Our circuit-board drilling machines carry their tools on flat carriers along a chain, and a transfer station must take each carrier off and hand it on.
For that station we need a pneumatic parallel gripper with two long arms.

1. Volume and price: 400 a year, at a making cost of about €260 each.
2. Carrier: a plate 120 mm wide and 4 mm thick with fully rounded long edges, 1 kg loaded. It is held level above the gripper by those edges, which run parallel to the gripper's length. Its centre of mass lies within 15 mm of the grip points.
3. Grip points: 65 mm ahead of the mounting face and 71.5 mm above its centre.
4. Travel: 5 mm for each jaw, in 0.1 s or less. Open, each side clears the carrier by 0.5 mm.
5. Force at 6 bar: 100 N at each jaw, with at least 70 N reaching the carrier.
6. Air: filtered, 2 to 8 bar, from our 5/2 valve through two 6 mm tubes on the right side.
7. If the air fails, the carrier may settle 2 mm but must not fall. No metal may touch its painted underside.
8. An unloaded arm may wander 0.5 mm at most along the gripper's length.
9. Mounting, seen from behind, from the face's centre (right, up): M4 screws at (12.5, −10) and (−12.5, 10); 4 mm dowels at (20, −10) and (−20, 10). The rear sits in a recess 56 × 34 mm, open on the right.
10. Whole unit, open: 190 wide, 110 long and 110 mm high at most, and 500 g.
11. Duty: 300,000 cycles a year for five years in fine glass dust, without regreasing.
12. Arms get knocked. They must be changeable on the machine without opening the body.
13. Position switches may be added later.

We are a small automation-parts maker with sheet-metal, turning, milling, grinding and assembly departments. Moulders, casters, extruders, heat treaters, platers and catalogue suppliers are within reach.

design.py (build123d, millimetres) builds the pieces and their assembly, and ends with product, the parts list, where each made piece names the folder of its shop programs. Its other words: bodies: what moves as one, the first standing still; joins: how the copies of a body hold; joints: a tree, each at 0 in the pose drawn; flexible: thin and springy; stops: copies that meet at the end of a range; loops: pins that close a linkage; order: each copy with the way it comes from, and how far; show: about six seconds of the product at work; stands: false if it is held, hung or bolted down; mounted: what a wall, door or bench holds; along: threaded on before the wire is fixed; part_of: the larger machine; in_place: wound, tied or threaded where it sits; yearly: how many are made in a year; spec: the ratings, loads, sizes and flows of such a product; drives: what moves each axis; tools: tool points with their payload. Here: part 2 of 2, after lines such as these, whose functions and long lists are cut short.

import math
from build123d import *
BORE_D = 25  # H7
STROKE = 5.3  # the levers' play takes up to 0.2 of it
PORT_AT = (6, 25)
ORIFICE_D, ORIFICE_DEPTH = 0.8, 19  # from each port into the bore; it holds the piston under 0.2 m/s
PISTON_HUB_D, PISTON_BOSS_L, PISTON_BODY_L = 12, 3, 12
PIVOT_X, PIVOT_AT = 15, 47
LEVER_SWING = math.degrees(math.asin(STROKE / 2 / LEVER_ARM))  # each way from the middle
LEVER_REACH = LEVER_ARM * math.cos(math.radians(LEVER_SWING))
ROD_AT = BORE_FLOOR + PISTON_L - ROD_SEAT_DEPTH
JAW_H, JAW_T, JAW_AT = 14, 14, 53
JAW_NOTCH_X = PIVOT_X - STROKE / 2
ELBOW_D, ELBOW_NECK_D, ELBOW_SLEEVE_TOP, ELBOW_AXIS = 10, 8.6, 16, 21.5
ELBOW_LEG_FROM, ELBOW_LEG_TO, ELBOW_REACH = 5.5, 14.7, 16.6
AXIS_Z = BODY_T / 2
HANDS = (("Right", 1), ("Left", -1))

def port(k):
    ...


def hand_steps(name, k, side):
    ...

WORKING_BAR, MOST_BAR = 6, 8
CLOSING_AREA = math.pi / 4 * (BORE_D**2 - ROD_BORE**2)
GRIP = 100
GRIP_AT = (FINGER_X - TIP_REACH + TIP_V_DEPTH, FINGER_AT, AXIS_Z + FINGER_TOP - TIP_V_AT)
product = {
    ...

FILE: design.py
    "joints": [
        {"name": "piston", "type": "slide", "on": "body", "moves": "piston", "at": [0, ROD_AT, AXIS_Z], "axis": [0, 1, 0], "range": [0, STROKE]},
        *[{"name": f"{name.lower()} lever", "type": "hinge", "on": "body", "moves": f"{name.lower()} lever", "at": [s * PIVOT_X, PIVOT_AT, AXIS_Z],
           "axis": [0, 0, -s], "range": [0, 2 * LEVER_SWING]} for name, s in HANDS],
        *[{"name": f"{name.lower()} jaw", "type": "slide", "on": "body", "moves": f"{name.lower()} jaw", "at": [s * JAW_NOTCH_X, JAW_AT + JAW_T / 2, AXIS_Z],
           "axis": [s, 0, 0], "range": [0, STROKE]} for name, s in HANDS],
    ],
    "loops": [
        *[{"type": "slot", "between": ["piston", f"{name.lower()} lever"], "at": [s * (PIVOT_X - LEVER_REACH), PIVOT_AT - STROKE / 2, AXIS_Z],
           "axis": [0, 0, 1], "along": [1, 0, 0]} for name, s in HANDS],
        *[{"type": "slot", "between": [f"{name.lower()} jaw", f"{name.lower()} lever"], "at": [s * JAW_NOTCH_X, PIVOT_AT + LEVER_REACH, AXIS_Z],
           "axis": [0, 0, 1], "along": [0, 1, 0]} for name, s in HANDS],
    ],
    "stops": [
        {"joint": "piston", "at": 0, "between": ["Piston-1", "Cylinder block-1"]},
        {"joint": "piston", "at": STROKE, "between": ["Piston-1", "Bore cap-1"]},
    ],
    "drives": [{"joint": "piston", "by": ["Cylinder block-1", "Piston-1"], "speed": 100,  # closing, which grips; opening gives a tenth more
                "rated": round(CLOSING_AREA * WORKING_BAR / 10), "peak": round(CLOSING_AREA * MOST_BAR / 10)}],
    "tools": [{"on": f"{name} front tip-1", "at": [s * GRIP_AT[0], *GRIP_AT[1:]], "payload_kg": 0.5} for name, s in HANDS],  # 1 kg between the two fingers
    "order": [
        {"put": ["Cylinder block-1"]},
        {"put": ["Body dowel-1", "Body dowel-2"], "from": [0, 1, 0], "travel": 10},
        {"group": "piston", "steps": [
            {"put": ["Piston-1"]},
            {"put": ["Rod-1"], "from": [0, 1, 0], "travel": 15},  # 1.5 N m, with the piston in soft jaws
            {"put": ["Magnet-1"], "in_place": "opened"},
            {"put": ["Piston seal-1"], "from": [0, -1, 0], "travel": 12}]},
        {"put": ["@piston"], "from": [0, 1, 0], "travel": 40},
        {"group": "cap", "steps": [
            {"put": ["Bore cap-1"]},
            {"put": ["Cap seal-1"], "from": [0, -1, 0], "travel": 8}]},
        {"put": ["@cap"], "from": [0, 1, 0], "travel": 25},
        {"put": ["Rod seal-1"], "from": [0, 1, 0], "travel": 15},  # over a fitting sleeve that covers the rod's groove
        {"put": ["Head-1"], "from": [0, 1, 0], "travel": 15},
        {"put": ["Pin plug-3", "Pin plug-4"], "from": [0, 0, -1], "travel": 8},
        *[{"put": [f"Lever-{k}"], "path": [[2 * s, 0, 0], [0, 30, 0]]} for k, s in ((1, 1), (2, -1))],
        {"put": ["Pivot pin-1", "Pivot pin-2"], "from": [0, 0, 1], "travel": 30},  # they slide in as far as the lower plugs
        {"put": ["Pin plug-1", "Pin plug-2"], "from": [0, 0, 1], "travel": 8},
        {"group": "right hand", "steps": hand_steps("Right", 1, 1)},
        {"put": ["@right hand"], "from": [0, 1, 0], "travel": 25},
        {"group": "left hand", "steps": hand_steps("Left", 2, -1)},
        {"put": ["@left hand"], "from": [0, 1, 0], "travel": 25},
        {"put": ["Cover-1"], "from": [0, 1, 0], "travel": 10},
        {"put": [f"Body screw-{k}" for k in (1, 2, 3, 4)], "from": [0, 1, 0], "travel": 45},  # 0.6 N m, with threadlocker
        *[{"put": [f"Elbow stud-{k}", f"Elbow body-{k}", f"Elbow collar-{k}"], "from": [1, 0, 0], "travel": 10} for k in (1, 2)],
    ],
    "show": [{"move": {"piston": to}, "seconds": seconds} for to, seconds in ((STROKE, 1.2), (0, 1.2), (STROKE, 0.6), (0, 0.6), (STROKE, 1.2), (0, 1.2))],
    "stands": False,
    "mounted": ["Cylinder block-1"],  # two M4 screws and two dowels in its rear face
    "part_of": "tool chain of a circuit-board drilling machine",
    "spec": {
        "grams": 490,
        "mates": [["Cylinder block-1", "M4"], ["Cylinder block-1", "M5"]],
        "work": [{"drive": "piston", "by": "fluid", "out": f"{name.lower()} jaw", "travel": STROKE, "newtons": GRIP, "rated": round(CLOSING_AREA * WORKING_BAR / 10)} for name, s in HANDS],
        "flows": [{"of": "air", "bar": MOST_BAR, "in": list((port(k) * Pos(ELBOW_REACH - 1, 0, ELBOW_AXIS)).position),
                   "out": [0, chamber, AXIS_Z + (BORE_D + PISTON_HUB_D) / 4], "bore": ORIFICE_D} for k, chamber in enumerate(PORT_AT)],
        "loads": [{"in": "Cylinder block-1", "bar": MOST_BAR},
                  *[{"on": f"{name} front tip-1", "newtons": round(GRIP * MOST_BAR / WORKING_BAR), "way": [s, 0, 0], "at": [s * GRIP_AT[0], *GRIP_AT[1:]]} for name, s in HANDS]],
    },
}
